**Kick-off: travel plug adapter set**

Travellers with phone chargers, shavers and other double-insulated appliances need one adapter set for Britain, Europe, North America and Australia. It changes the plug, not the voltage, and carries no earth. We plan 200,000 sets a year at a factory cost of €4.50 or less.

**Wall plugs (fixed)**
- BS 1363: pins 6.35 x 4 x 17.7 mm at 22.2 mm pitch, sleeved 9.5 mm; third pin 8 x 4 x 22.7 mm, 22.2 mm away; 9.5 mm of plug round the live pins; BS 1362 fuse, 6.3 x 25.4 mm.
- EN 50075: 4 x 19 mm pins, 18.6 mm apart at the root and 17.8 at the tips, sleeved 10 mm; body 35.3 x 13.7 mm for 18 mm.
- NEMA 1-15: blades 6.35 x 1.5 mm at 12.7 mm pitch.
- AS/NZS 3112: blades 17 mm long, slanted 30 degrees, 13.7 mm apart, sleeved 9 mm.

**Sockets**
- Take NEMA 1-15 plugs (polarised too) and Europlugs. Keep every earthed plug out.
- Live metal at least 10 mm behind the face. A 1 mm wire in one opening must not reach it.

**Targets**
- Packed: within 60 x 60 x 100 mm and 120 g. Any joints hold 5 N in the suitcase and part by hand below 40 N.
- 5 A at 120 and 230 V; 2.5 A through the European plug.
- Line and neutral metal at least 3 mm apart.
- Fuse changed with a small screwdriver, never while in the wall.
- Pull on one pin: 100 N British, 60 N flat blade, 40 N European. Push on one British pin or flat blade: 50 N.
- 5,000 insertions; a 1 m drop; V-0 plastic round live parts.

**Shop**
We have turning, milling, die casting, injection and insert moulding, wire forming, cold heading, die cutting, ultrasonic welding, printing, and presses for blanking and bending but not coining. Suppliers provide plating, springs, fuses, tubing, cable and electronics.

**Design reasoning**

## Four plugs in a 100 mm box

The plugs fight for space. A British plug needs a flat face, while the European one needs an 18 mm nose. Left standing, that nose would hold a British face off the wall. The Australian plug is nearly the American one with its blades slanted.

| Question | Taken | Weighed | Why it loses |
|---|---|---|---|
| Whole set | Three modules with nested pins | One body with retracting pins | The nose must retract too, and interlocks must keep the idle pins dead; too much for €4.50 |
| Packing | Pins inside the next module | Modules end to end | 49.7 + 47.9 + 50 = 147.6 mm long |
| Australia | Twisting American blades | A fourth module | Another 30.9 mm body makes 119.9 mm |
| Access to live metal | One rocking shutter | A flap per opening | A wire can open one flap |
| Twisting joint | Sliding fork | Flexible leads | Two soldered ends per blade |
| Closing the bodies | Ultrasonic weld | Screws | A traveller could open live parts |

The British pins plug into the American module's socket, its third pin into a closed duct. A smoked cover guards the flat blades. The European nose hangs between them, and its pins park in insulated wells. The stack is 89 mm high.

Outer walls are mostly 1.4 to 2 mm. One more millimetre on some 134 cm² of side adds 13 cm³, or 16 g, and takes 109 g past the limit.

## One socket, used three times

Cost settles this: every module has the same shutter, tray and spring, so there are two moulds for these parts instead of six.

The shutter has two 42 degree ramps. Two pins slide it aside, and its full travel of 8.6 mm clears the 8.5 mm polarised slot. One pin rocks it instead, and a wing drops the 0.45 mm needed to catch behind a ledge. The spring rate is 79,300 x 0.25⁴ / (8 x 2.75³ x 16) = 0.12 N/mm. Pressed 3.45 mm when shut and 12.05 mm at full travel, it gives 0.4 to 1.4 N.

Contacts are 0.6 mm phosphor bronze. Two jaws 3.0 mm apart grip a 4 mm pin, and a leaf presses a flat blade against two fingers. Each pair presses against itself, so plastic carries no contact pressure. The tray's back is 11.9 mm behind the face, and all live metal lies at or beyond it.

The British and European modules' slots end 11.8 mm from centre, and British pins reach 14.3 mm. The American module must admit our own British pins. Ribs in its duct therefore match grooves in our plastic third pin and stop a plain earth pin.

Turned upside down, a British plug holds its earth pin on the other side, from 25 mm off the module's axis. A plain 25.4 mm rim would meet only 0.4 mm of it, and slot play takes up 0.25 mm. A rounded stop, 3.2 mm thick, therefore carries the rim out to 30 mm. Less its 1.5 mm round, that puts 3.5 mm of flat face under the pin.

## Blades that change country

Each blade turns 30 degrees about an axis 1 mm from its middle. The pitch becomes 12.7 + 2 x 1 x sin 30° = 13.7 mm. A pip on the swivel seats in one of two holes in a bronze spring, and stops in the plate limit the turn.

A forked wiper pinches the 4 x 1.6 mm blade root near its diagonal. The root measures 4.16 to 4.31 mm across the jaws at every angle, so they always grip, though their spread varies by a third.

The insulating sleeve must lie flush. Moulded skin would take too much from the blade, so we use 0.2 mm heat-shrink. The neck is 5.95 x 1.2 mm. Coining would form it in the press, but our presses can't do that, so it is milled.

## Fuse and British pins

The fuse lies in a walled bay under a carrier in the plug face. It can only come out when the plug is out of the wall. Line current runs through a riveted strap, the fuse and the line contact, with no solder. The strap is about 45 mm long and 1.8 mm² in section: 3.0 mΩ, or 0.07 W at 5 A.

The fuse must also keep 3 mm from the neutral contact. With its axis 11.5 mm from the line of the live pins, its cap would come within 2.95 mm and the far clip within about 2.4 mm. It lies at 12.4 mm, which puts 8.8 mm between its axis and the centre of the contact's bend. The cap takes 3.15 mm of that, the clip 0.6 and the bend 1.8, so about 3.2 mm is left. The carrier is 10 mm wide, to keep 0.65 mm of face between its recess and the third pin.

A plain 50.8 mm round leaves only 9.0 mm outside the live pins, so two bulges widen the outline there.

Pins are cold headed, with 2 mm tails riveted over the strip. A 100 N pull shears the riveted head at 100 / (π x 2 x 0.6) = 27 MPa, which is light for brass, with a shear strength above 200 MPa.

## Materials and processes at 200,000 sets

| Pieces | Material | Process | What it asks of the shape |
|---|---|---|---|
| Bases, shells, lid, trays, swivel plate, third pin | PC V0, for the drop | Injection moulding | Draft on the bodies, steps and melting ridges at welds; the third pin is moulded on its side to keep its section |
| Cover | Smoked PC | Injection moulding | Bore opens toward both ends; 0.25 mm snap beads |
| Shutters, fuse carrier | PA6 V0 | Injection moulding | Shutter cored behind its ramps; a side core for the carrier's hooks |
| Pin sleeves, swivels | PA6 V0 | Insert moulding | Narrow shank or lug to hold the metal |
| Pins, rivets | Brass C260, nickel plated | Cold heading | Steps along one axis |
| Blades | Brass C260, nickel plated | Stamping, milling | Round corners, thinned neck |
| Contacts, strap, wipers, detent springs | Phosphor bronze | Stamping; bending where needed | Bend radii of two thicknesses |
| Barrier between rivet and line contact | PC V0 film | Die cutting | Round corners |
| Shutter springs | Spring steel | Coiling | Clear of solid length |

Bought parts are the 5 A fuse and the PVDF heat-shrink tube.

## Order of assembly

1. Mould sleeves onto the pins. Shrink tubes onto the blades and mould the swivels over them. Put each greased shutter and its spring in a tray.
2. British module: lay strap, neutral contact and third pin in the shell; push in the live pins and rivet them. Add barrier, line contact and tray, then weld on the base. Press in the fuse on its carrier.
3. American module: rivet wipers, contacts and detent springs to the plate. Put swivels, plate and tray in the shell and weld on the base.
4. European module: place the contacts, then push in and rivet the pins. Add the tray and weld on the lid.
5. Test each module, print the marking on the American one's socket face, then stack.

## Check against the brief

| Target | Verdict |
|---|---|
| 60 x 60 x 100 mm | Met: 55.6 x 50.8 x 89 mm, over the cover's skirt and the American module's stop |
| 120 g | Met: 109 g |
| Plug sizes and pitches | Pitches met: 22.2, 18.6 to 17.8, 12.7 and, twisted, 13.7 mm. Lengths (17.7, 22.7, 19 and 17 mm) and sleeves (9.5, 10 and 9 mm) are drawn as asked. Sizes to be gauged: the flat blades are 1.6 mm thick, the third pin 7.9 mm wide and the European nose up to 35.9 x 14.1 mm, against nominal 1.5, 8 and 35.3 x 13.7 mm |
| 9.5 mm round British pins | Missed at the face: the outline lies 10.2 mm out, but the rim's 1.5 mm round brings it to about 8.6 mm. That round must shrink to 0.6 mm |
| Accepted appliance plugs | Met in nominal size: blades 7.9 and 6.35 mm wide enter 8.5 and 6.8 mm slots, and 4 mm pins enter 4.5 mm ones; to be tested with real plugs |
| Earthed plugs kept out | Met: a British plug's earth pin stops on the ribs in the American module's duct. Upside down, it stops on 3.5 mm of flat rim, of which slot play takes up 0.25 mm. Schuko's 4.8 mm pins can't enter the 4.5 mm slots, and American, Swiss and Italian earth pins meet closed face. "Double-insulated appliances only" is to be printed between the module's slots and its duct; it isn't in the model yet |
| Live metal 10 mm deep | Met: 11.9 mm |
| 1 mm wire | To be tested; the gap before locking is estimated under 0.5 mm |
| Poles 3 mm apart | Met: in the British module the far fuse clip stands about 3.2 mm from the neutral contact, and the fuse cap 3.85 mm. A moulded wall of at least 2.2 mm stands between them |
| Joints 5 to 40 N | To be tested. British pins: four jaws x about 13 N x friction 0.2 to 0.4 = 10 to 21 N. The cover's snaps need measuring |
| 5 A; 2.5 A European | To be tested for temperature rise |
| Fuse access | Met: from the plug face only, where a 4 mm notch lets a screwdriver under the carrier |
| Pin pulls and pushes | To be tested. At 60 N the blade's lug bears on its polyamide at 60 / (1.4 x 1.6) = 27 MPa |
| 5,000 insertions, 1 m drop | To be tested, once the contacts' notches are settled (below) |
| V-0 round live parts | To be confirmed: the grades are V-0, but the rating depends on thickness, and the sleeves are only 0.5 mm thick on the pins and 0.2 mm on the blades. Suppliers must show ratings that thin |
| €4.50 | Not costed; pieces, tooling and assembly must be added up before release |

Two more weaknesses stay open. The contact jaws spread 0.51 mm a side to hold the stack, and the notches at their roots are expected to yield slightly. The notches must be rounded out or the jaws set wider apart, and the stress worked out for 5,000 insertions. The thinned blade neck yields at about 30 N sideways on the tip: 1.43 mm³ x 360 MPa / 17 mm. The brief names no sideways load, so we must ask the buyer for one; above 30 N the blade needs a harder brass.

design.py (build123d, millimetres) builds the pieces and their assembly, and ends with product, the parts list, where each made piece names the folder of its shop programs. Its other words: bodies: what moves as one, the first standing still; joins: how the copies of a body hold; joints: a tree, each at 0 in the pose drawn; after: joints that move first; holds_by: the pair that keeps a setting, or hand, or load; flexible: thin and springy; stops: copies that meet at the end of a range; followers: pushed along until they touch; springs: their two ends; order: each copy with the way it comes from, and how far; show: about six seconds of the product at work; bends: pressed aside as the other moves; yearly: how many are made in a year; spec: the ratings, loads, sizes and flows of such a product. Part 1 of 2:

FILE: design.py
"""Stacking travel plug adapter: UK, US/Australian and European modules, and a smoked cover."""
from math import atan2, degrees, radians, tan

from build123d import *


# The stack
R, FLAT, HEIGHT = 25.4, 22.5, 89  # radius, axis to the finger flats, overall height
SEAM, UK_TOP = 9.3, 27  # UK module: seam and plug face
BAND, US_TOP = 9.6, 30.9  # US module, from its socket face: top of the band and plug face
EURO_BODY, EURO_TOP = 9.5, 13  # European module, from its socket face: shoulder and root of the nose
DRUM_R, EURO_R, COVER_R = 20.6, 22.7, 22.55
EDGE, PARTING = 1.5, 1.6  # round on a module's rim, and the widest line behind it
BULGE_R, BULGE_AT, BULGE_ANGLE = 10.5, 17, 57
STOP_AT = 19.5  # a third bulge on the US module's rim, in the way of an upside-down BS 1363 earth pin
LUG_R, LUG_T = 8, 2.6
UK_LIP, US_LIP = 2.8, 3.5  # where the finger flats end above each socket face
COVER_Z = UK_TOP + BAND
COVER_H, SKIRT_H, FLARE_H, MOUTH = HEIGHT - EURO_BODY - COVER_Z, 5.4, 10.5, 5
FACE, ROOF, LID_T, WALL, LAP, DRAFT = 1.5, 2, 2, 1.6, 1.5, 0.6  # socket faces, UK plug face, rim of the lid
DIRECTOR = 0.35  # ridge that melts in an ultrasonic weld
BASE_ROOM, UK_ROOM, US_SKIRT = (22.5, 19.8), (23.7, 21), (23.9, 20.9)  # radius and flat
SPIGOT_R, RIB_D = 20.8, 1.2
BEAD, BEAD_RAMP, BEAD_CATCH, BEAD_ARC, BEAD_AT = 0.25, 0.6, 0.25, 16, 1.4  # the cover's snaps: rise, runs of a gentle and a steep flank, arc, distance from its ends
WELL_D, DUCT_W = 7.5, 7.1  # outside of the wells and the duct in which the pins park

# BS 1363 plug
UK_W, UK_T, UK_PITCH, UK_L, UK_SLEEVE = 6.35, 4, 22.2, 17.7, 9.5
THIRD_W, THIRD_L, THIRD_SUNK, UK_X = 7.9, 22.7, 5, 6.8
THIRD_X = UK_X - UK_PITCH
UK_SHANK, UK_SUNK, UK_CORNER = 3, 2.6, 3.4  # the pin's corners lie on a circle
KEY_W, KEY_DEPTH = 2.4, 1.2

# EN 50075 plug; its pins converge to a pitch of 17.8 at the tips
EURO_D, EURO_PITCH, EURO_L, EURO_SLEEVE, EURO_SLEEVE_D, EURO_TILT = 4, 18.6, 19, 10, 3.8, 1.2
NOSE_W, NOSE_T, NOSE_SIDE, NOSE_L, NOSE_WALL = 35.3, 13.7, 26.1, 18, 1.2
NOSE_R = 5.2  # round between its 45 degree flanks; the width stays within the standard's 0.7
EURO_SHANK, EURO_SUNK, EURO_TIP = 2.8, 1.5, 1.5
TAIL_D, HEAD_D, HEAD_H = 2, 3, 0.6  # riveted tails; a 4 mm punch sets them, and passes a contact's jaws as a plug's pin does

# NEMA 1-15 and AS/NZS 3112 blades
BLADE_W, BLADE_T, BLADE_L, BLADE_PITCH, BLADE_SLEEVE, TWIST = 6.35, 1.6, 17, 12.7, 9, 30  # 1.6 thick lies within both standards
EYE_TOP, EYE_FOOT, EYE_H, EYE_AT = 4.4, 1.8, 3, 11.7  # the wedge-shaped hole
SKIN, NECK_L, ROOT_W, ROOT_Z = 0.2, 9.6, 4, -6.5
NECK_W, NECK_T = BLADE_W - 2 * SKIN, BLADE_T - 2 * SKIN
OFFSET = 1  # swivel axis to the blade's middle: the twist opens the pitch to 13.7
SWIVEL_R, FLANGE_R, FLANGE_T, STEM_T, END_PLAY = 4.7, 5.5, 1.5, 3.6, 0.2
PIP_AT, PIP_D, PIP_L, PIP_CONE = 4.6, 1.8, 0.8, 35

# The socket of each module, for two-pin plugs: x across the poles, y along the shutter's travel, z in from the face
SLOT_IN, SLOT_STEP, SLOT_EURO, SLOT_UK, SLOT_PIN = 5.35, 7.35, 11.8, 14.55, 4.5
SLOT_FLATS = (8.5, 6.8)  # NEMA 1-15 neutral and line; the UK and Australian plugs keep that polarity
TRAY_X, TRAY_FRONT, TRAY_BACK, TRAY_R, TRAY_WALL, TRAY_TOP = 16.1, -5.6, 16.5, 19.3, 1.05, 11.9
SHUTTER_X, SHUTTER_FRONT, SHUTTER_BACK, WING, TRAVEL = 14.7, -4.3, 4.6, 10, 8.6  # shut, it covers the longer slot from end to end
RAMP, TOE, SET_BACK = 42, 0.7, 0.4  # degrees; the neutral lane is set back by half of what a wide blade leads
HUB, KEEL, KEEL_BACK, CORING, LEDGE_X, LEDGE_GAP = 3, 1.2, 6.6, 2.6, 11.7, 0.45
HELD = UK_T / 2 - SHUTTER_FRONT  # how far the stowed UK pins hold a shutter open
SPRING_D, SPRING_WIRE, SPRING_FREE, SPRING_COILS, SPRING_Z = 3, 0.25, 22, 16, FACE + 1.7
SPRING_FROM, SPRING_TO = SHUTTER_FRONT + 1.2, TRAY_BACK - TRAY_WALL
SEAT = 21.3

# Contact strip; a leaf is a list of bends, each an angle, a radius and the straight after it
STRIP, BEND_R, FLARE, HOLE_D = 0.6, 1.2, 0.65, 2.1
JAW = [(127, BEND_R, 4.5), (-84, BEND_R, FLARE)]  # two of them grip a round or UK pin; their tips rise as they spread, and stay clear of the tray
BLADE_LEAF = [(99, BEND_R, 5.3), (-54, BEND_R, FLARE)]  # pinches a flat blade against two fingers, beyond the blade's hole
FINGER = [(83, BEND_R, 5.6), (47, BEND_R, FLARE)]  # a round pin passes between the two
JAW_ROOT, JAW_IN, JAW_OUT, JAW_NECK = 3.6, 8.6, 12.8, [(*JAW[0][:2], 0.6)]
LEAF_ROOT, LEAF_W, FINGER_ROOT, FINGER_IN = 6.45, 3.3, 9.2, 2.15
TAB_AT, TAB_W = 14.2, 4
CLIP_JAW, CLIP_ROOT, CLIP_W = [(99, BEND_R, 6.3), (-30, BEND_R, FLARE)], 2.5, 3.6  # a wider flare would near the neutral contact
STRAP_W, FOOT_Y, PEG_X, PEG_D, RISER_X, EYE_W, BARRIER_T = 3, 17, 1.8, 1.4, 1.2, 5.4, 0.5
POLE_WALL, BARRIER_END, BARRIER_W = 1.8, 16.1, 10.9
EYE_Z = SEAT + BARRIER_T + HEAD_H + STRIP  # the line pin is riveted behind a barrier, under the line contact
WIPER_T, WIPER_W, WIPER_ROOT, WIPER_JAW = 0.4, 4.2, 1.8, [(101, 0.8, 3.75), (-40, 0.8, 0.45)]
WIPER_SHIFT = 0.5  # of its jaws toward the rivet, clear of the swivel's stem
DETENT_T, DETENT_D, DETENT_PRESS = 0.5, 1.3, 0.4
PLATE_R, PLATE_T, PLATE_Z, RIVET_D, RIVET_HEAD = 18.7, 1.5, SEAT + WIPER_T, 2.8, 4.2

# BS 1362 fuse
FUSE_D, FUSE_L, FUSE_BODY, FUSE_CAP, FUSE_X, FUSE_Z = 6.3, 25.4, 5.8, 5.5, -5.6, 19.5  # its clips keep 3 mm from the neutral contact
BAY_W, BAY_L, BAY_WALL, CLIP_Y = 9, 26.7, 1.3, (FUSE_L - FUSE_CAP) / 2
CARRIER_W, CARRIER_L, CARRIER_T, HOOK_L, HOOK_W, HOOK_PITCH, HOOK_T, BARB = 10, 29.8, 0.9, 8.4, 2.6, 4.8, 1.25, 0.45

SIDES = (1, -1)
UP = (Align.CENTER, Align.CENTER, Align.MIN)
FLIP, ABOUT_FACE = Rot(180, 0, 0), Rot(0, 0, 180)
SOCKET = Pos(UK_X, 0) * Rot(0, 0, 90)  # in the UK and US modules the socket is in line with the UK pins
PIVOTS = [(OFFSET, side * BLADE_PITCH / 2) for side in SIDES]  # twisted, the blades open toward the third pin's side, so that AS/NZS 3112 active feeds line
EURO_ROOTS = [(side * EURO_PITCH / 2, 0) for side in SIDES]
WELLS = [(side * (EURO_PITCH - EURO_L * tan(radians(EURO_TILT))) / 2, 0) for side in SIDES]
UK_PINS = [(UK_X, side * UK_PITCH / 2) for side in SIDES]  # neutral, line
BULGES = [Vector(BULGE_AT, 0).rotate(Axis.Z, side * BULGE_ANGLE) for side in SIDES]
RIVETS = [(UK_X, side * TAB_AT) for side in SIDES]
WIPER_REACH = Vector(RIVETS[0]) - Vector(PIVOTS[0])
DETENTS = [Vector(PIVOTS[0]) + Vector(-PIP_AT, 0).rotate(Axis.Z, -turn) for turn in (0, TWIST)]


def lean(height, draft=DRAFT):
    return height * tan(radians(draft))


def draw(z0, z1, mode=Mode.ADD, sketch=None, draft=DRAFT):
    """Extrudes the last sketch from z0 to z1, narrowing by the mould's draft."""
    prism = extrude(sketch, amount=abs(z1 - z0), taper=draft, mode=Mode.PRIVATE)
    add(Pos(Z=z0) * (prism if z1 > z0 else prism.mirror(Plane.XY)), mode=mode)


def span(x0, x1, y0, y1, mode=Mode.ADD):
    with Locations(((x0 + x1) / 2, (y0 + y1) / 2)):
        Rectangle(abs(x1 - x0), abs(y1 - y0), mode=mode)


def ribs(places, length, width, z0, z1, mode=Mode.ADD, draft=DRAFT):
    with BuildSketch() as plan, Locations(*places):
        Rectangle(length, width)
    draw(z0, z1, mode, plan.sketch, draft)


def block(x0, x1, y0, y1, z0, z1, mode=Mode.ADD, draft=DRAFT):
    ribs([((x0 + x1) / 2, (y0 + y1) / 2)], abs(x1 - x0), abs(y1 - y0), z0, z1, mode, draft)


def rounds(places, d, z0, z1, mode=Mode.ADD, draft=DRAFT):
    """Pins, bosses or holes, d across at z0."""
    for place in places:
        with BuildPart() as pin:
            with BuildSketch(Plane.XZ):
                Polygon((0, z0), (d / 2, z0), (d / 2 - lean(abs(z1 - z0), draft), z1), (0, z1), align=None)
            revolve()
        with Locations(place):
            add(pin.part, mode=mode)


def flatted(radius, flat, z0, z1, mode=Mode.ADD, draft=DRAFT):
    with BuildSketch() as plan:
        Circle(radius)
        Rectangle(3 * radius, 2 * flat, mode=Mode.INTERSECT)
    draw(z0, z1, mode, plan.sketch, draft)


def director(radius, flat, z):
    """Energy director, as moulded: the halves stand apart on it until it has melted"""
    with BuildPart() as ridge:
        flatted(radius + 0.25, flat + 0.25, z, z + DIRECTOR, draft=30)
        flatted(radius - 0.05, flat - 0.05, z + DIRECTOR, z, Mode.SUBTRACT, 30)
    return ridge.part


def near(sketch, *points):
    return [sketch.vertices().sort_by_distance((*point, 0))[0] for point in points]


def rounded(corners):
    """An outline through corners, each with its radius."""
    with BuildSketch() as plan:
        Polygon(*[corner[:2] for corner in corners], align=None)
        for *at, radius in corners:
            fillet(near(plan, at), radius)
    return plan.sketch


def apertures(frame, z0, z1, reach):
    """T-shaped openings for NEMA 1-15 blades and EN 50075 pins; the longer ones take the UK module's pins too"""
    with BuildSketch() as plan:
        for side, flat in zip(SIDES, SLOT_FLATS):
            span(side * SLOT_IN, side * SLOT_STEP, -flat / 2, flat / 2)
            span(side * SLOT_IN, side * reach, -SLOT_PIN / 2, SLOT_PIN / 2)
        fillet(plan.vertices(), 0.3)
    draw(z0, z1, Mode.SUBTRACT, frame * plan.sketch, 0)


def socket_face(frame, reach=SLOT_EURO):
    """Openings, and four tapered ribs that lead the shutter tray in"""
    apertures(frame, 0, FACE, reach)
    ribs([frame * Pos(side * (TRAY_X + 0.9), 2) for side in SIDES], 1.6, 6, FACE, FACE + LAP, draft=15)
    ribs([frame * Pos(0, y) for y in (TRAY_FRONT - 0.9, TRAY_BACK + 0.9)], 6, 1.6, FACE, FACE + LAP, draft=15)


def band(height, lip):
    """Body of a base: a rounded rim, and two finger flats that end at a lip."""
    with BuildPart() as body:
        rounds([(0, 0)], 2 * R, 0, PARTING, draft=0)
        fillet(body.edges().sort_by(Axis.Z)[0], EDGE)
        rounds([(0, 0)], 2 * R, PARTING, height)
        chamfer(body.edges().sort_by(Axis.Z)[-1], 0.2)
        with BuildSketch(Plane.YZ) as grip:
            Polygon((FLAT, lip), (R + 1, lip - 1), (R + 1, height), (FLAT - lean(height - lip), height), align=None)
            fillet(near(grip, (FLAT, lip)), 0.8)
            mirror(about=Plane.YZ)
        extrude(amount=R, both=True, mode=Mode.SUBTRACT)
    return body.part


def beads(radius, z, way=1, under=BEAD_RAMP):
    """The cover springs oval to let its own beads pass those of a module"""
    with BuildPart() as bead:
        with BuildSketch(Plane.XZ):
            Polygon((radius - way * BEAD, z - 2 * under), (radius + way * BEAD, z), (radius - way * BEAD, z + 2 * BEAD_RAMP), align=None)
        revolve(revolution_arc=BEAD_ARC)
    with PolarLocations(0, 2, -BEAD_ARC / 2):
        add(bead.part)


def leaf(root, bends, width, t=STRIP):
    """A leaf of strip that runs along x from 0 to its root, and folds up from there."""
    with BuildPart() as strip:
        with BuildSketch(Plane.XZ):
            with BuildLine():
                straight = Line((0, t / 2), (root, t / 2))
                for angle, radius, length in bends:
                    arc = JernArc(straight @ 1, straight % 1, radius + t / 2, angle)
                    straight = Line(arc @ 1, arc @ 1 + (arc % 1) * length)
            trace(line_width=t)
        extrude(amount=width / 2, both=True)
    return strip.part


def fork(root, bends, width, t=STRIP):
    """Two leaves that face each other across y."""
    with BuildPart() as pair, Locations(*[Rot(0, 0, 90 * side) for side in SIDES]):
        add(leaf(root, bends, width, t))
    return pair.part


def pierce(places, d, t=STRIP):
    rounds(places, d, 0, t, Mode.SUBTRACT, 0)


# ---- Socket, the same in all three modules


def contact_body():
    """Each pair of leaves presses against itself, so that no contact pressure passes through plastic."""
    with BuildPart() as body:
        with Locations(((JAW_IN + JAW_OUT) / 2, 0)):
            add(fork(JAW_ROOT, JAW, JAW_OUT - JAW_IN))
        with Locations((FINGER_ROOT - 1, 0)):  # the jaws' roots clear the fingers
            add(fork(JAW_ROOT, JAW_NECK, 2), mode=Mode.SUBTRACT)
        with Locations(Pos(JAW_OUT, 0) * ABOUT_FACE):
            add(leaf(JAW_OUT - LEAF_ROOT, BLADE_LEAF, LEAF_W))
        with Locations(*[Pos(JAW_OUT, side * (FINGER_IN + JAW_ROOT) / 2) * ABOUT_FACE for side in SIDES]):
            add(leaf(JAW_OUT - FINGER_ROOT, FINGER, JAW_ROOT - FINGER_IN))
    return body.part


def tab_plan(start, eye, width):
    """A strip along x that ends round a hole, with its corners cut off."""
    end, half = eye + TAB_W / 2, width / 2
    return [(start, -half), (end - 0.9, -half), (end, 0.9 - half), (end, half - 0.9), (end - 0.9, half), (start, half)]


EURO_SEAT = SEAT - EURO_TOP - NOSE_L
EURO_TAIL = EURO_PITCH / 2 - lean(EURO_SEAT, EURO_TILT)


def make_contact(tail=UK_PITCH / 2):
    with BuildPart() as contact:  # one hole takes a pin's tail; the other, in a tab outside the jaws, a peg or rivet
        add(contact_body())
        with BuildSketch():
            Polygon(*tab_plan(JAW_OUT, TAB_AT, TAB_W), align=None)
        extrude(amount=STRIP)
        pierce([(tail, 0), (TAB_AT, 0)], HOLE_D)
    return contact.part


def make_euro_contact():
    return make_contact(EURO_TAIL)


def make_shutter():
    top = FACE + 0.2
    with BuildPart() as shutter:
        with BuildSketch() as plan:
            span(-SHUTTER_X, SHUTTER_X, SHUTTER_FRONT, SHUTTER_BACK)
            with Locations((0, -TRAVEL)):  # open, its corners clear the tray's round wall
                Circle(TRAY_R - TRAY_WALL - 0.2, mode=Mode.INTERSECT)
        draw(WING, top)
        lanes = ((-SHUTTER_X, -HUB, 0), (HUB, SHUTTER_X, 0), (HUB, SLOT_STEP + 0.3, SET_BACK))
        for x0, x1, back in lanes:  # the ramps that the two pins press
            toe = WING - TOE + lean(back, RAMP)
            with BuildSketch(Plane.YZ.offset(x0)):
                Polygon((SHUTTER_FRONT, toe), (SHUTTER_FRONT, top), (SHUTTER_FRONT + lean(toe - top, 90 - RAMP), top), align=None)
            extrude(amount=x1 - x0, dir=(1, 0, 0), mode=Mode.SUBTRACT)
        with BuildSketch(Plane.XZ):  # room to rock under a single pin
            Polygon((HUB - 1, top), (SHUTTER_X, top), (SHUTTER_X, top + 0.8), align=None)
            mirror(about=Plane.YZ)
        extrude(amount=SHUTTER_X, both=True, mode=Mode.SUBTRACT)
        for z in (TRAY_TOP - TRAY_WALL, WING - CORING):  # the greased keel runs on behind the ramps, so that a plug's thrust can't tip it
            block(-KEEL / 2, KEEL / 2, SHUTTER_FRONT, KEEL_BACK, WING, z)
        ribs([(0, SPRING_FROM + 5)], SPRING_D + 0.4, 10, top, SPRING_Z + SPRING_D / 2 + 0.1, Mode.SUBTRACT)
        ribs([(side * 6.3, 1.25) for side in SIDES], 11, 3.5, WING, WING - CORING, Mode.SUBTRACT)
    return shutter.part


def tray_plan(inset):
    with BuildSketch() as plan:
        span(inset - TRAY_X, TRAY_X - inset, TRAY_FRONT + inset, TRAY_BACK - inset)
        Circle(TRAY_R - inset, mode=Mode.INTERSECT)
    return plan.sketch


def make_shutter_tray():
    floor, stop, lead = TRAY_TOP - TRAY_WALL, SHUTTER_BACK + TRAVEL, 0.55
    with BuildPart() as tray:
        draw(FACE, TRAY_TOP, sketch=tray_plan(0))
        draw(FACE, floor, Mode.SUBTRACT, tray_plan(TRAY_WALL))
        apertures(Pos(), floor, TRAY_TOP, SLOT_UK)  # their rims shield the tips of the contacts' leaves
        for side, flat in zip(SIDES, SLOT_FLATS):  # lead-ins
            block(side * (SLOT_IN - lead), side * (SLOT_STEP + lead), -flat / 2 - 0.2, flat / 2 + 0.2, floor, TRAY_TOP - 0.3, Mode.SUBTRACT, 40)
            block(side * SLOT_IN, side * (SLOT_UK + 0.2), -SLOT_PIN / 2 - lead, SLOT_PIN / 2 + lead, floor, TRAY_TOP - 0.3, Mode.SUBTRACT, 40)
        block(-HUB, HUB, TRAY_FRONT + 0.5, SHUTTER_FRONT, floor, FACE + 0.5)  # stop when shut
        block(-HUB, HUB, stop, SPRING_TO + 0.5, floor, FACE + 0.5)  # stop when open, and the spring's cradle
        block(-SPRING_D / 2 - 0.2, SPRING_D / 2 + 0.2, stop - 1, SPRING_TO, FACE, SPRING_Z + SPRING_D / 2 + 0.1, Mode.SUBTRACT)
        block(-KEEL / 2 - 0.25, KEEL / 2 + 0.25, stop - 1, SPRING_TO, FACE, floor, Mode.SUBTRACT)  # slot for the keel
        rails = [(side * (KEEL / 2 + 0.75), (SHUTTER_FRONT + stop) / 2) for side in SIDES]  # guide the keel, so that the shutter can't skew
        ribs(rails, 1.2, stop - SHUTTER_FRONT + 1, floor, floor - 0.6)
        ribs([(side * LEDGE_X, SHUTTER_BACK + 0.9) for side in SIDES], 2, 1.2, floor, WING + LEDGE_GAP)  # ledges catch a rocked wing
    return tray.part


def make_shutter_spring(pressed=0):
    with BuildPart() as spring:
        with BuildSketch():
            Circle(SPRING_D / 2)
            Circle(SPRING_D / 2 - SPRING_WIRE, mode=Mode.SUBTRACT)
        extrude(amount=SPRING_TO - SPRING_FROM - pressed)
    return spring.part


def make_held_shutter_spring():
    """The same spring, as the stowed UK pins hold it."""
    return make_shutter_spring(HELD)


# ---- UK module


def make_uk_base():
    with BuildPart() as base:
        add(band(SEAM, UK_LIP))
        flatted(UK_ROOM[0] - 0.1, UK_ROOM[1] - 0.1, SEAM, SEAM + LAP)  # tongue for the weld
        flatted(*BASE_ROOM, SEAM + LAP, FACE, Mode.SUBTRACT)
        add(director(UK_ROOM[0] + 0.7, UK_ROOM[1] + 0.6, SEAM))
        socket_face(SOCKET)
        ribs([(UK_X, -FOOT_Y - 1.4)], 1.8, 4.2, FACE, SEAT - STRIP)  # clamps the line contact on its seat
        ribs([Pos(THIRD_X, 0) * Rot(0, 0, turn) for turn in (0, 90)], 6, 1.8, FACE, UK_TOP - THIRD_SUNK - WALL)  # a cross backs the third pin
    return base.part

def make_uk_shell():
    widest, roof, pocket = UK_TOP - PARTING, UK_TOP - ROOF, JAW_ROOT + BEND_R + STRIP + 0.25
    with BuildPart() as shell:
        rounds([(0, 0)], 2 * R, widest, SEAM)
        chamfer(shell.edges().sort_by(Axis.Z)[0], 0.2)
        rounds([(0, 0)], 2 * R, widest, UK_TOP, draft=0)
        fillet(shell.edges().sort_by(Axis.Z)[-1], EDGE)
        with BuildSketch(Plane.YZ):  # finger flats run out in an arch
            with BuildLine():
                flat = Line((FLAT - 0.07, SEAM), (FLAT - 0.07 + lean(3.2), SEAM + 3.2))
                arch = JernArc(flat @ 1, flat % 1, 7.5, -60)
                Polyline(arch @ 1, ((arch @ 1).X, SEAM), flat @ 0)
            make_face()
            mirror(about=Plane.YZ)
        extrude(amount=R, both=True, mode=Mode.SUBTRACT)
        with BuildSketch(Plane.XZ) as section:
            with BuildLine():
                belly = JernArc((BULGE_R, widest), (0, -1), 16, -35)
                Polyline(belly @ 1, (0, (belly @ 1).Y), (0, UK_TOP), (BULGE_R, UK_TOP), belly @ 0)
            make_face()
            fillet(near(section, (BULGE_R, UK_TOP)), EDGE)
        bulge = revolve(mode=Mode.PRIVATE)
        with Locations(*[Pos(at) * ABOUT_FACE for at in BULGES]):
            add(bulge)
        flatted(*UK_ROOM, SEAM, roof, Mode.SUBTRACT)
        ribs([(THIRD_X, 0)], THIRD_W + 2.4, UK_T + 3, roof, UK_TOP - THIRD_SUNK)  # collar of the third pin
        ribs([(THIRD_X, 0)], THIRD_W + 0.2, UK_T + 0.2, UK_TOP - THIRD_SUNK, UK_TOP, Mode.SUBTRACT)
        ribs([(FUSE_X + 0.1, 0)], BAY_W + 2 * BAY_WALL, BAY_L + 2 * BAY_WALL, roof, TRAY_TOP)  # walled fuse bay, clear of the third pin; the tray is its floor
        block(UK_X - pocket - BAY_WALL, UK_X + pocket + BAY_WALL, -BAY_L / 2 - BAY_WALL, FOOT_Y + 0.8, roof, TRAY_TOP)  # contact pockets
        for y0, y1 in ((POLE_WALL + 1.1, FOOT_Y - 0.5), (-FOOT_Y, POLE_WALL)):
            block(UK_X - pocket, UK_X + pocket, y0, y1, TRAY_TOP, roof, Mode.SUBTRACT)
        ribs([(FUSE_X, 0)], BAY_W, BAY_L, TRAY_TOP, UK_TOP, Mode.SUBTRACT)
        ribs([(FUSE_X, 0)], 2 * CLIP_ROOT + 0.2, 2 * FOOT_Y, TRAY_TOP, TRAY_TOP + STRIP, Mode.SUBTRACT)  # notches hold the clips down
        block(FUSE_X, UK_X, -STRAP_W / 2 - 0.1, STRAP_W / 2 + 0.1, TRAY_TOP, TRAY_TOP + STRIP, Mode.SUBTRACT)
        ribs([Pos(UK_PINS[0]) * Pos(Y=0.6)], UK_T + 2.6, UK_W + 4, roof, SEAT)  # bosses of the two pins
        ribs(UK_PINS[1:], UK_T + 2.6, UK_W + 2.6, roof, EYE_Z)
        ribs(UK_PINS, UK_T + 0.06, UK_W + 0.06, UK_TOP, UK_TOP - UK_SUNK, Mode.SUBTRACT)
        rounds(UK_PINS, UK_SHANK + 0.05, SEAT, UK_TOP, Mode.SUBTRACT, 0)
        rounds(RIVETS[:1], TAIL_D, SEAT, SEAT - STRIP, draft=0)  # pegs locate the contacts
        rounds([(PEG_X, -FOOT_Y)], PEG_D, SEAT, SEAT - 1, draft=0)
        block(PEG_X - 1.5, UK_X + 3, -FOOT_Y - 1, -BARRIER_END - 0.1, roof, SEAT)  # seats of the line contact and its barrier
        block(PEG_X, UK_X + 3, -FOOT_Y, 1.2 - BARRIER_END, roof, SEAT + BARRIER_T)
        ribs([(UK_X + side * (pocket - 1), -5) for side in SIDES], 3, 1.2, roof, SEAT + BARRIER_T)
        ribs([(FUSE_X, 0)], CARRIER_W + 0.3, CARRIER_L + 0.3, UK_TOP, UK_TOP - CARRIER_T, Mode.SUBTRACT)  # the carrier overlaps the bay all round
        rounds([(FUSE_X, CARRIER_L / 2)], 4, UK_TOP, UK_TOP - CARRIER_T, Mode.SUBTRACT)  # notch to prise it out
    return shell.part


def make_uk_third_pin():
    with BuildPart() as pin:  # opens the wall socket's shutters
        with BuildSketch(Plane.XY.offset(-THIRD_SUNK)):
            RectangleRounded(THIRD_W, UK_T, 0.5)
        extrude(amount=THIRD_SUNK + THIRD_L, dir=(0, 0, 1))
        chamfer(pin.edges().group_by(Axis.Z)[-1], 0.4)
        with BuildSketch(Plane.YZ):  # lead-in
            Polygon((UK_T / 2, THIRD_L - 1.7), (UK_T / 2, THIRD_L), (UK_T / 2 - 1, THIRD_L), align=None)
            mirror(about=Plane.YZ)
        extrude(amount=THIRD_W, both=True, mode=Mode.SUBTRACT)
        with Locations(*[(0, side * UK_T / 2) for side in SIDES]):
            Box(KEY_W, 2 * KEY_DEPTH, THIRD_L, align=UP, mode=Mode.SUBTRACT)
        with Locations((0, 0, -THIRD_SUNK - WALL)):
            Box(THIRD_W, UK_T + 1.8, WALL, align=UP)
    return pin.part


def shank(d, top, seat, grip=STRIP):
    """A shank, and the tail that is riveted over the strip."""
    rounds([(0, 0)], d, top, seat, draft=0)
    rounds([(0, 0)], TAIL_D, seat, seat - grip, draft=0)
    rounds([(0, 0)], HEAD_D, seat - grip, seat - grip - HEAD_H, draft=0)


UK_HEAD = [(0, UK_SLEEVE), (UK_CORNER, UK_SLEEVE), (UK_CORNER, UK_L - 1.7), (1.2, UK_L), (0, UK_L)]


def uk_pin(seat):
    with BuildPart() as pin:
        with BuildSketch(Plane.XZ):
            Polygon(*UK_HEAD, align=None)
        revolve()
        Box(UK_T, UK_W, UK_L, align=UP, mode=Mode.INTERSECT)
        shank(UK_SHANK, UK_SLEEVE, seat)
    return pin.part


def make_uk_line_pin():
    return uk_pin(EYE_Z - UK_TOP)


def make_uk_neutral_pin():
    return uk_pin(SEAT - UK_TOP)


def make_uk_sleeve():
    with BuildPart() as sleeve:
        with BuildSketch(Plane.XY.offset(-UK_SUNK)):
            Rectangle(UK_T, UK_W)
            Circle(UK_CORNER, mode=Mode.INTERSECT)
            Circle(UK_SHANK / 2, mode=Mode.SUBTRACT)
        extrude(amount=UK_SUNK + UK_SLEEVE)
    return sleeve.part


PIN_RISER = [(90, BEND_R, EYE_Z - TRAY_TOP - 2 * (BEND_R + STRIP)), (-90, BEND_R, UK_X + STRAP_W / 2 - RISER_X - 2 * BEND_R - STRIP)]
LINE_LEG = [(90, BEND_R, SEAT - TRAY_TOP - 2 * (BEND_R + STRIP)), (90, BEND_R, FOOT_Y + STRAP_W / 2 - CLIP_Y + CLIP_W / 2)]
CLIP_OFF = UK_X - FUSE_X


def make_pin_strap():
    """The unfused line in one piece: from the pin, between the poles and along the bay's floor, to the far fuse clip"""
    half, top = STRAP_W / 2, EYE_Z - TRAY_TOP
    with BuildPart() as strap:
        block(FUSE_X - CLIP_ROOT, FUSE_X + CLIP_ROOT, -half, BAY_L / 2 + BAY_WALL, 0, STRIP, draft=0)
        with Locations((FUSE_X, 0)):
            add(leaf(RISER_X - FUSE_X, PIN_RISER, STRAP_W))
        with Locations(Pos(FUSE_X, CLIP_Y) * Rot(0, 0, 90)):  # its jaws close over the cap's middle and draw it in
            add(fork(CLIP_ROOT, CLIP_JAW, CLIP_W))
        block(UK_X - half, UK_X + half, -UK_PITCH / 2, 0, top - STRIP, top, draft=0)
        ribs(UK_PINS[1:], EYE_W, EYE_W, top - STRIP, top, draft=0)  # the eye lies on the shell's boss, which takes a pull on the pin
        pierce(UK_PINS[1:], HOLE_D, top)
    return strap.part


def make_line_contact():
    """The fused line in one piece: socket contact, arm and near fuse clip"""
    inner, outer = FOOT_Y - STRAP_W / 2, FOOT_Y + STRAP_W / 2
    with BuildPart() as contact:
        add(contact_body())
        block(JAW_OUT, outer, -TAB_W / 2, TAB_W / 2, 0, STRIP, draft=0)
        block(inner, outer, 0, CLIP_OFF, 0, STRIP, draft=0)
        pierce([(FOOT_Y, UK_X - PEG_X)], PEG_D + 0.1)
        with Locations((inner, CLIP_OFF)):
            add(leaf(STRAP_W, LINE_LEG, 2 * CLIP_ROOT))
        with Locations(Pos(CLIP_Y, CLIP_OFF, SEAT - TRAY_TOP) * FLIP):
            add(fork(CLIP_ROOT, CLIP_JAW, CLIP_W))
    return contact.part


BARRIER = [(x, y, 0.5) for x, y in ((-BARRIER_W / 2, -BARRIER_END), (BARRIER_W / 2, -BARRIER_END), (BARRIER_W / 2, POLE_WALL - 0.2),
                                    (-2, POLE_WALL - 0.2), (-2, -POLE_WALL), (-BARRIER_W / 2, -POLE_WALL))]


def make_barrier():
    with BuildPart() as barrier:  # insulates the fused contact from the line pin's rivet
        extrude(rounded(BARRIER), amount=BARRIER_T)
    return barrier.part


def hook_plan():
    """The opening of a hook. The fuse's body snaps in from the side, so that a pull can't shed it."""
    seat, mouth = FUSE_BODY / 2 + 0.05, HOOK_L / 2 + 0.5
    with BuildSketch() as plan:
        Circle(seat)
        Polygon((0, BARB - seat), (2.2, BARB - seat), (mouth, -seat - 0.4), (mouth, seat), (0, seat), align=None)
    return Plane((0, 0, FUSE_Z - UK_TOP), x_dir=(1, 0, 0), z_dir=(0, -1, 0)) * plan.sketch


def make_fuse_carrier():
    with BuildPart() as carrier:
        ribs([(0, 0)], CARRIER_W, CARRIER_L, 0, -CARRIER_T)
        chamfer(carrier.edges().group_by(Axis.Z)[0].filter_by(Axis.X), 0.45)  # a screwdriver gets under the end
        ribs([(0, 0)], 1.2, FUSE_L, -CARRIER_T, -4)
        ribs(GridLocations(0, HOOK_PITCH, 1, 3).locations, HOOK_L, HOOK_W, -CARRIER_T, FUSE_Z - UK_TOP - FUSE_BODY / 2 - HOOK_T)
        extrude(hook_plan(), amount=FUSE_L / 2, both=True, mode=Mode.SUBTRACT)
    return carrier.part


def make_fuse():
    with BuildPart() as fuse:
        Cylinder(FUSE_BODY / 2, FUSE_L)
        for side in SIDES:
            rounds([(0, 0)], FUSE_D, side * FUSE_L / 2, side * (FUSE_L / 2 - FUSE_CAP), draft=0)
        chamfer(fuse.edges().group_by(Axis.Z)[0] + fuse.edges().group_by(Axis.Z)[-1], 0.3)
    return fuse.part


# ---- US and Australian module


def make_us_base():
    with BuildPart() as base:
        add(band(BAND, US_LIP))
        with BuildSketch(Plane.XZ) as section:  # the bulges go on in the lip
            span(0, BULGE_R, 0, 2 * PARTING)
            fillet(section.vertices().group_by(Axis.X)[-1], EDGE)
        bulge = revolve(mode=Mode.PRIVATE)
        with Locations(*[Pos(at) * ABOUT_FACE for at in (*BULGES, (STOP_AT, 0))]):
            add(bulge)
        flatted(*BASE_ROOM, BAND, FACE, Mode.SUBTRACT)
        flatted(US_SKIRT[0] + 0.1, US_SKIRT[1] + 0.1, BAND, BAND - LAP, Mode.SUBTRACT)  # rebate for the weld
        add(director(US_SKIRT[0] - 0.7, US_SKIRT[1] - 0.55, BAND - LAP))
        socket_face(SOCKET, SLOT_UK)
        with BuildSketch():  # closed duct for the UK third pin
            span(THIRD_X - 5.4, UK_X - TRAY_BACK - 0.3, -DUCT_W / 2, DUCT_W / 2)
        draw(FACE, TRAY_TOP)
        ribs([(THIRD_X, 0)], THIRD_W + 0.6, UK_T + 0.6, TRAY_TOP, 0, Mode.SUBTRACT)
        ribs([(THIRD_X, side * (UK_T / 2 + 0.2)) for side in SIDES], KEY_W - 0.5, 2 * KEY_DEPTH, 0, TRAY_TOP)  # a BS 1363 earth pin stops on these
    return base.part


SKIRT_SEAT, SPIGOT_SEAT = US_SKIRT[0] - lean(LAP + BEAD_AT), SPIGOT_R - lean(BEAD_AT)  # radii under the cover's beads


def make_us_shell():
    rim, shoulder, roof = BAND - LAP, BAND + 4.2, US_TOP - WALL
    with BuildPart() as shell:
        flatted(*US_SKIRT, rim, shoulder)
        beads(SKIRT_SEAT, BAND + BEAD_AT + BEAD_RAMP)
        rounds([(0, 0)], 2 * DRUM_R, shoulder, US_TOP)
        chamfer(shell.edges().sort_by(Axis.Z)[-1], 0.4)
        flatted(US_SKIRT[0] - 1.4, US_SKIRT[1] - 1.4, rim, TRAY_TOP, Mode.SUBTRACT)
        rounds([(0, 0)], 2 * PLATE_R + 0.6, TRAY_TOP, roof, Mode.SUBTRACT)
        rounds(WELLS, WELL_D, roof, TRAY_TOP)  # the European pins park in these wells
        with BuildSketch():  # duct for the UK third pin
            span(THIRD_X - 4, -EURO_PITCH / 2, -DUCT_W / 2, DUCT_W / 2)
        draw(roof, TRAY_TOP)
        with BuildSketch():
            span(-R, -EURO_PITCH / 2, -UK_T / 2 - 0.3, UK_T / 2 + 0.3)
            Circle(DRUM_R - 1, mode=Mode.INTERSECT)
        draw(TRAY_TOP, roof, Mode.SUBTRACT)
        rounds(WELLS, EURO_D + 1, TRAY_TOP, US_TOP, Mode.SUBTRACT)
        rounds(PIVOTS, 2 * SWIVEL_R + 0.25, roof, US_TOP, Mode.SUBTRACT, 0)
        ribs(PolarLocations(PLATE_R - 0.6, 3).locations, 3, 1.2, roof, PLATE_Z + PLATE_T)  # hold the plate down
    return shell.part


DETENT_CORNERS = [  # from the rivet, round the contact's jaw, to the pip
    (9.3, 11.7, 2.4), (9.3, 16.7, 2.4), (-0.5, 16.7, 3), (-5.5, 9, 2), (-5.5, 4.4, 1), (-1.3, 4.4, 1), (-1.3, 9.5, 2), (1, 13, 1), (3.6, 13, 1.5), (5.2, 11.7, 1.5)]


def make_swivel_plate():
    top, collar, guide = PLATE_Z + PLATE_T, US_TOP - WALL - FLANGE_T - END_PLAY, PLATE_Z - 3
    with BuildPart() as plate:
        rounds([(0, 0)], 2 * PLATE_R, PLATE_Z, top)
        rounds(PIVOTS, 2 * FLANGE_R + 0.2, top, collar)  # the collars take the push of plugging in
        for pivot, side in zip(PIVOTS, SIDES):
            stops = [Pos(*pivot) * Rot(0, 0, -side * turn) * Pos(-3) for turn in (0, TWIST)]  # the stem's two end positions
            ribs(stops, FLANGE_R, STEM_T + 2 * lean(collar - PLATE_Z), collar, PLATE_Z, Mode.SUBTRACT)
        rounds(PIVOTS, 2 * SWIVEL_R - 0.4, collar, PLATE_Z, Mode.SUBTRACT)
        rounds(WELLS, WELL_D + 0.2, top, PLATE_Z, Mode.SUBTRACT, 0)
        block(-R, -EURO_PITCH / 2, -DUCT_W / 2 - 0.1, DUCT_W / 2 + 0.1, top, PLATE_Z, Mode.SUBTRACT)
        rounds(RIVETS, RIVET_D + 0.1, PLATE_Z, top, Mode.SUBTRACT, draft=0)
        ribs([(0, 0)], 10.4, 1.4, PLATE_Z, TRAY_TOP)  # wall between the poles
        for side in SIDES:  # legs stand on the tray; the first two keep the contact from turning
            block(UK_X + 4.4, UK_X - TRAY_FRONT, side * 4.4, side * (JAW_IN - 0.1), PLATE_Z, TRAY_TOP)
            block(UK_X + 2.7, UK_X + 5, side * (JAW_OUT + 0.1), side * (JAW_OUT + 1.4), PLATE_Z, TRAY_TOP)
            block(-9, -5.8, side * 10.5, side * 11.8, PLATE_Z, TRAY_TOP)
        start, end, tip = (Vector(corner[:2]) for corner in DETENT_CORNERS[2:5])  # a rib and two posts locate the detent springs
        post = (start + end) / 2 + (end - start).normalized().rotate(Axis.Z, -90) * 1.05
        ribs([(DETENTS[0].X, 0)], 1.4, 2 * tip.Y - 0.1, PLATE_Z, guide)
        rounds([(post.X, side * post.Y) for side in SIDES], 2, PLATE_Z, guide)
    return plate.part


NECK, EDGES = ([side * width / 2 - OFFSET for side in (-1, 1)] for width in (NECK_W, BLADE_W))
BLADE_CORNERS = [  # across, along, radius; the root lies on the swivel's axis, and a lug anchors it in the drum
    (-ROOT_W / 2, ROOT_Z, 1), (ROOT_W / 2, ROOT_Z, 1), (ROOT_W / 2, -2.3, 0.4), (3.4, -2.3, 0.6), (3.4, -0.7, 0.6), (NECK[1], -0.7, 0.6),
    (NECK[1], BLADE_SLEEVE - SKIN, 0.3), (EDGES[1], BLADE_SLEEVE, 0.3), (EDGES[1], BLADE_L, 1.5), (EDGES[0], BLADE_L, 1.5), (EDGES[0], BLADE_SLEEVE, 0.3),
    (NECK[0], BLADE_SLEEVE - SKIN, 0.3), (NECK[0], -2.3, 0.6), (-ROOT_W / 2, -2.3, 0.4)]
EYE_CORNERS = [(side * width / 2 - OFFSET, EYE_AT + way * EYE_H / 2, 0.8) for side, width, way in ((-1, EYE_FOOT, -1), (1, EYE_FOOT, -1), (1, EYE_TOP, 1), (-1, EYE_TOP, 1))]


def make_blade():
    with BuildPart() as blade:
        with BuildSketch(Plane.XZ):
            add(rounded(BLADE_CORNERS))
            add(rounded(EYE_CORNERS), mode=Mode.SUBTRACT)
        extrude(amount=BLADE_T / 2, both=True)
        with Locations(*[(-OFFSET, side * (NECK_T + 1) / 2, BLADE_SLEEVE - NECK_L) for side in SIDES]):
            Box(2 * BLADE_W, 1, NECK_L, align=UP, mode=Mode.SUBTRACT)  # room for the sleeve; milled, as the die has no coining station
    return blade.part


def make_blade_sleeve():
    with BuildPart() as sleeve:  # flush with the blade; shrunk on, as a moulded skin would leave the neck half as thick
        with Locations((-OFFSET, 0, BLADE_SLEEVE - NECK_L)):
            Box(BLADE_W, BLADE_T, NECK_L, align=UP)
        add(make_blade(), mode=Mode.SUBTRACT)
    return sleeve.part


def make_swivel():
    flange, foot = -WALL - FLANGE_T, SEAT - US_TOP
    cone = foot - STRIP - DETENT_PRESS + (PIP_D - DETENT_D) / 2 / lean(1, PIP_CONE)  # it seats on the rim of a hole, and bends the detent spring
    with BuildPart() as swivel:
        rounds([(0, 0)], 2 * SWIVEL_R, 0, -WALL, draft=0)  # drum, flange, stem and pip
        rounds([(0, 0)], 2 * FLANGE_R, -WALL, flange, draft=0)
        ribs([(-PIP_AT, 0)], PIP_D + 0.1, STEM_T, flange, foot, draft=0)
        rounds([(0, 0)], 2 * FLANGE_R + 0.1, 0, ROOT_Z - 5, Mode.INTERSECT, 0)
        rounds([(-PIP_AT, 0)], PIP_D, foot, cone, draft=0)
        rounds([(-PIP_AT, 0)], PIP_D, cone, cone - PIP_L, draft=PIP_CONE)
        add([make_blade(), make_blade_sleeve()], mode=Mode.SUBTRACT)
    return swivel.part


def make_wiper():
    with BuildPart() as wiper:  # its jaws pinch the blade's root across its diagonal, which hardly changes with the twist
        with Locations((WIPER_SHIFT, 0)):
            add(fork(WIPER_ROOT, WIPER_JAW, WIPER_W, WIPER_T))
        with BuildSketch():
            Polygon(*tab_plan(0, WIPER_REACH.length, 2 * WIPER_ROOT), align=None)
        extrude(amount=WIPER_T)
        pierce([(WIPER_REACH.length, 0)], HOLE_D, WIPER_T)
    return wiper.part


def make_detent_spring():
    with BuildPart() as spring:  # carries no current; turned over, it serves the other blade
        with BuildSketch():
            add(rounded(DETENT_CORNERS))
            with Locations(RIVETS[0]):
                Circle(HOLE_D / 2, mode=Mode.SUBTRACT)
            with Locations(*DETENTS):
                Circle(DETENT_D / 2, mode=Mode.SUBTRACT)
        extrude(amount=DETENT_T / 2, both=True)
    return spring.part


RIVET_GRIP = WIPER_T + STRIP + DETENT_T
RIVET_CROWN = [(RIVET_HEAD / 2, 0), (RIVET_HEAD / 2, 0.9), (0, 0.9)]


def make_rivet():
    with BuildPart() as rivet:  # its shoulder clamps wiper, contact and detent spring, metal on metal
        with BuildSketch(Plane.XZ):
            Polygon((0, 0), *RIVET_CROWN, align=None)
        revolve()
        shank(RIVET_D, 0, -PLATE_T, RIVET_GRIP)
    return rivet.part


# ---- European module, built from its socket face like the others


EURO_BORE, KEY_AT = EURO_R - WALL, (0, WALL - EURO_R)

def make_euro_lid():
    with BuildPart() as lid:
        with BuildSketch(Plane.XZ) as section:
            with BuildLine():
                dome = TangentArc((14, 0), (R, 0.6), tangent=(1, 0))
                Polyline(dome @ 1, (R, LID_T), (0, LID_T), (0, 0), dome @ 0)
            make_face()
            fillet(near(section, (R, 0.6)), 1.3)
        revolve()
        rounds([(0, 0)], 2 * EURO_BORE - 0.2, LID_T, LID_T + LAP, draft=1.5)  # ring for the weld, with a notch for the shell's key
        rounds([(0, 0)], 2 * EURO_BORE - 2.6, LID_T + LAP, FACE, Mode.SUBTRACT)
        ribs([KEY_AT], WALL + 0.1, 4, LID_T + LAP, LID_T, Mode.SUBTRACT)
        add(director(EURO_BORE + 0.7, R, LID_T))
        socket_face(Pos())
    return lid.part


def nose(inset, z0, z1):
    """EN 50075 outline, with two grooves in which the blades lie."""
    y, point = NOSE_T / 2 + lean(NOSE_L), (NOSE_SIDE + NOSE_T) / 2 + lean(NOSE_L)
    with BuildPart() as body:
        with BuildSketch() as plan:
            RegularPolygon(point - inset * 2**0.5, 4)
            fillet(near(plan, (point, 0), (-point, 0)), NOSE_R - inset)
            Rectangle(2 * NOSE_W, 2 * (y - inset), mode=Mode.INTERSECT)
        draw(z0, z1)
        ribs([(0, side * (BLADE_PITCH / 2 + 0.8)) for side in SIDES], 7.4 + 2 * inset, 4 + 2 * inset, z1, z0, Mode.SUBTRACT)
    return body.part


def make_euro_shell():
    tip = EURO_TOP + NOSE_L
    with BuildPart() as shell:
        rounds([(0, 0)], 2 * EURO_R, LID_T, EURO_BODY)
        chamfer(shell.edges().sort_by(Axis.Z)[-1], 0.25)
        rounds([(0, 0)], 2 * SPIGOT_R, EURO_BODY, EURO_TOP)
        chamfer(shell.edges().sort_by(Axis.Z)[-1], 0.5)
        beads(SPIGOT_SEAT, EURO_BODY + BEAD_AT + BEAD_CATCH, under=BEAD_CATCH)
        with BuildSketch(Plane.XZ) as section:  # finger lugs
            span(0, LUG_R, LID_T, LID_T + LUG_T)
            fillet(near(section, (LUG_R, LID_T + LUG_T)), 2)
        lug = revolve(mode=Mode.PRIVATE)
        with PolarLocations(LUG_R - R, 2):
            add(lug)
        add(nose(0, EURO_TOP, tip))
        rounds([(0, 0)], 2 * EURO_BORE, LID_T, EURO_BODY - WALL, Mode.SUBTRACT, 1.5)
        ribs([KEY_AT], WALL + 0.1, 2.4, EURO_BODY - WALL, LID_T + 0.2)  # keys the lid
        rounds([(0, 0)], 2 * TRAY_R + 0.4, EURO_BODY - WALL, EURO_TOP - WALL, Mode.SUBTRACT, 1.5)
        draw(EURO_TOP - WALL, TRAY_TOP, Mode.SUBTRACT, tray_plan(-0.05))  # a recess locates the tray
        add(nose(NOSE_WALL, EURO_TOP - WALL, tip - WALL), mode=Mode.SUBTRACT)
        ribs([(0, 0)], 1.5, 9, tip - WALL, TRAY_TOP)  # wall between the poles
        rounds(EURO_ROOTS, 6.1, tip - WALL, SEAT)  # seats of the contacts, and the pegs that locate them and set the pins' tilt
        ribs([(side * TAB_AT, 0) for side in SIDES], 5.6, TAIL_D + 0.4, tip - WALL, SEAT)
        rounds([(side * TAB_AT, 0) for side in SIDES], TAIL_D, SEAT, SEAT - 1, draft=0)
        rounds(EURO_ROOTS, EURO_SHANK + 0.7, SEAT, tip - EURO_SUNK, Mode.SUBTRACT, 1.9)
        rounds(EURO_ROOTS, EURO_SLEEVE_D + 0.15, tip, tip - EURO_SUNK - 0.03, Mode.SUBTRACT, 0)
    return shell.part


def make_euro_pin():
    with BuildPart() as pin:
        rounds([(0, 0)], EURO_D, EURO_SLEEVE, EURO_L, draft=0)
        fillet(pin.edges().sort_by(Axis.Z)[-1], EURO_TIP)
        shank(EURO_SHANK, EURO_SLEEVE, EURO_SEAT)
    return pin.part


def make_euro_sleeve():
    with BuildPart() as sleeve:
        with BuildSketch(Plane.XY.offset(-EURO_SUNK)):
            Circle(EURO_SLEEVE_D / 2)
            Circle(EURO_SHANK / 2, mode=Mode.SUBTRACT)
        extrude(amount=EURO_SUNK + EURO_SLEEVE)
    return sleeve.part


# ---- Cover


def bead_grooves():
    """They run down the bore from under the upper beads, which so leave the mould without an undercut"""
    top = COVER_H - BEAD_AT
    with BuildPart() as grooves:
        rounds([(0, 0)], 2 * (SPIGOT_SEAT + BEAD + lean(top)), 0, top)
        ribs([(0, 0)], 3 * R, 2 * (lean(SPIGOT_R + 1, BEAD_ARC / 2) + lean(top)), 0, top, Mode.INTERSECT)
    return grooves.part


def make_cover():
    skirt, bore, step = R + 0.15, DRUM_R + 0.3, US_TOP - BAND + 0.1
    with BuildPart() as cover:
        with BuildSketch(Plane.XZ) as section:
            with BuildLine():
                wall = Line((COVER_R - lean(COVER_H - FLARE_H), COVER_H), (COVER_R, FLARE_H))
                flare = TangentArc(wall @ 1, (skirt - lean(SKIRT_H), SKIRT_H), tangent=wall % 1)
                Polyline(flare @ 1, (skirt, 0), (0, 0), (0, COVER_H), wall @ 0)
            make_face()
            fillet(near(section, (skirt, SKIRT_H)), 1)
            chamfer(near(section, (COVER_R, COVER_H)), 0.3)
        revolve()
        ribs([(0, 0)], 3 * R, 2 * FLAT + 0.5, 0, COVER_H, Mode.INTERSECT)  # the finger flats run out in the flare
        with BuildPart(mode=Mode.SUBTRACT):
            with BuildSketch(Plane.XZ):
                Polygon((0, 0), (SKIRT_SEAT + BEAD + lean(BEAD_AT), 0), (SKIRT_SEAT + BEAD - lean(SKIRT_H - 1 - BEAD_AT), SKIRT_H - 1), (bore, FLARE_H - 2.5),
                        (bore - lean(step - FLARE_H + 2.5, 1), step), (0, step), align=None)
            revolve()
            ribs([(0, 0)], 3 * R, 2 * (US_SKIRT[1] + BEAD), 0, step, Mode.INTERSECT)
        rounds([(0, 0)], 2 * bore - 0.7, step, COVER_H - MOUTH, Mode.SUBTRACT, 1)
        rounds([(0, 0)], 2 * (SPIGOT_R + BEAD), COVER_H, COVER_H - MOUTH, Mode.SUBTRACT)
        add(bead_grooves(), mode=Mode.SUBTRACT)
        beads(SKIRT_SEAT + BEAD, BEAD_AT, -1)
        beads(SPIGOT_SEAT + BEAD, COVER_H - BEAD_AT, -1, BEAD_CATCH)
        guides = PolarLocations(SPIGOT_R + 0.1 + RIB_D / 2, 4, 45).locations  # four ribs centre the spigot
        rounds(guides, RIB_D, COVER_H - 1, COVER_H - MOUTH, draft=-DRAFT)
        rounds(guides, RIB_D, COVER_H - 1, COVER_H - 0.4, draft=25)
    return cover.part


US = Pos(Z=UK_TOP)
EURO = Pos(Z=HEIGHT) * FLIP
SOCKETS = [SOCKET, US * SOCKET, EURO]
OPEN = [0, HELD, 0]
POLES = [socket * pole * Pos(Z=SEAT) * FLIP for socket in SOCKETS for pole in (Pos(), ABOUT_FACE)]
EURO_PINS = [EURO * Pos(*at, EURO_TOP + NOSE_L) * Rot(0, -side * EURO_TILT, 0) for at, side in zip(EURO_ROOTS, SIDES)]

if __name__ == "__main__":
    contact, shutter, tray, spring = make_contact(), make_shutter(), make_shutter_tray(), make_shutter_spring()
    uk_sleeve, euro_pin, euro_sleeve, euro_contact = make_uk_sleeve(), make_euro_pin(), make_euro_sleeve(), make_euro_contact()
    blade, blade_sleeve, swivel = make_blade(), make_blade_sleeve(), make_swivel()
    wiper, detent, rivet = make_wiper(), make_detent_spring(), make_rivet()
    along = Pos(0, SPRING_TO, SPRING_Z) * Rot(90, 0, 0)
    aim = degrees(atan2(WIPER_REACH.Y, WIPER_REACH.X))
    assembly = Compound(children=[
        Pos() * make_uk_base(),  # UK base-1
        Pos() * make_uk_shell(),  # UK shell-1
        Pos(*UK_PINS[0], UK_TOP) * make_uk_neutral_pin(),  # UK neutral pin-1
        Pos(*UK_PINS[1], UK_TOP) * make_uk_line_pin(),  # UK line pin-1
        Pos(THIRD_X, 0, UK_TOP) * make_uk_third_pin(),  # UK third pin-1
        *[Pos(*at, UK_TOP) * uk_sleeve for at in UK_PINS],  # UK sleeve
        Pos(Z=TRAY_TOP) * make_pin_strap(),  # Pin strap-1
        Pos(UK_X, 0, SEAT) * make_barrier(),  # Barrier-1
        POLES[1] * make_line_contact(),  # Line contact-1
        Pos(FUSE_X, 0, UK_TOP) * make_fuse_carrier(),  # Fuse carrier-1
        Pos(FUSE_X, 0, FUSE_Z) * Rot(90, 0, 0) * make_fuse(),  # Fuse-1
        US * make_us_base(),  # US base-1
        US * make_us_shell(),  # US shell-1
        US * make_swivel_plate(),  # Swivel plate-1
        *[US * Pos(*at, US_TOP) * blade for at in PIVOTS],  # Blade
        *[US * Pos(*at, US_TOP) * blade_sleeve for at in PIVOTS],  # Blade sleeve
        *[US * Pos(*at, US_TOP) * swivel for at in PIVOTS],  # Swivel
        *[US * Pos(*at, SEAT) * Rot(0, 0, side * aim) * wiper for at, side in zip(PIVOTS, SIDES)],  # Wiper
        *[US * Pos(Z=SEAT - STRIP - DETENT_T / 2) * turn * detent for turn in (Pos(), FLIP)],  # Detent spring
        *[US * Pos(*at, PLATE_Z + PLATE_T) * rivet for at in RIVETS],  # Rivet
        EURO * make_euro_lid(),  # Euro lid-1
        EURO * make_euro_shell(),  # Euro shell-1
        *[place * euro_pin for place in EURO_PINS],  # Euro pin
        *[place * euro_sleeve for place in EURO_PINS],  # Euro sleeve
        *[POLES[n] * contact for n in (0, 2, 3)],  # Contact
        *[place * euro_contact for place in POLES[4:]],  # Euro contact
        *[socket * tray for socket in SOCKETS],  # Shutter tray
        *[socket * Pos(Y=held) * shutter for socket, held in zip(SOCKETS, OPEN)],  # Shutter
        *[socket * along * spring for socket in SOCKETS[::2]],  # Shutter spring
        SOCKETS[1] * along * make_held_shutter_spring(),  # Held shutter spring-1
        Pos(Z=COVER_Z) * make_cover(),  # Cover-1
    ])


def made(names, material, finish, **more):
    return {name: {"folder": name.lower().replace(" ", "_"), "material": material, "finish": finish, **more} for name in names}


def put(*copies, way=1, travel=40):
    return {"put": list(copies), "from": [0, 0, way], "travel": travel}


def group(name, *steps):
    return {"group": name, "steps": list(steps)}


def overmoulded(name, insert, moulding):
    return group(name, {"put": [insert]}, put(moulding, way=-1))


def swivel_unit(n):
    return group(f"swivel {n}", {"put": [f"Blade-{n}"]}, put(f"Blade sleeve-{n}"), put(f"Swivel-{n}", way=-1))


def shutter_unit(n, spring, way):
    return group(f"shutter unit {n}", {"put": [f"Shutter tray-{n}"]}, put(f"Shutter-{n}", way=way), put(spring, way=way))


def point(frame, *at):
    return list((frame * Pos(*at)).position)


def slide(name, on, moves, axis, ends, **more):
    return {"name": name, "type": "slide", "on": on, "moves": moves, "axis": axis, "range": ends, **more}


BLACK, MODULES = "#141414 plastic", ("UK module", "US module", "Euro module")
UNPLUG, UNCOVER, DRAW_EURO, DRAW_FUSE = 45, 42, 44, 24  # until each is clear
SPRINGS = ("Shutter spring-1", "Held shutter spring-1", "Shutter spring-2")

product = {
    "name": "Stacking travel plug adapter",
    "yearly": 200000,
    "pieces": {
        **made(["UK base", "UK shell", "UK third pin", "US base", "US shell", "Swivel plate", "Euro lid", "Euro shell", "Shutter tray", "Barrier"], "PC V0", BLACK),
        **made(["Cover"], "PC", "#1e1c1a clear plastic"),
        **made(["Shutter"], "PA6 V0", "#c0281e plastic"),
        **made(["Fuse carrier", "UK sleeve", "Euro sleeve", "Swivel"], "PA6 V0", "#303030 plastic"),
        **made(["UK line pin", "UK neutral pin", "Euro pin", "Rivet"], "brass C260", "nickel", set=True),
        **made(["Blade"], "brass C260", "nickel"),
        **made(["Contact", "Euro contact", "Line contact", "Pin strap", "Wiper", "Detent spring"], "phosphor bronze", "phosphor bronze", flexible=True),
        **made(["Shutter spring", "Held shutter spring"], "spring steel", "steel"),  # one part, listed twice for its two fitted lengths
        "Blade sleeve": {"bought": "PVDF heat-shrink tube 6.4/3.2, V0, black, cut to 9.6", "material": "PVDF", "finish": "#303030 plastic", "grams": 0.05, "flexible": True},
        "Fuse": {"bought": "BS 1362 cartridge fuse 5 A 250 V, 6.3 x 25.4", "material": "ceramic", "finish": "white plastic", "grams": 2.4},
    },
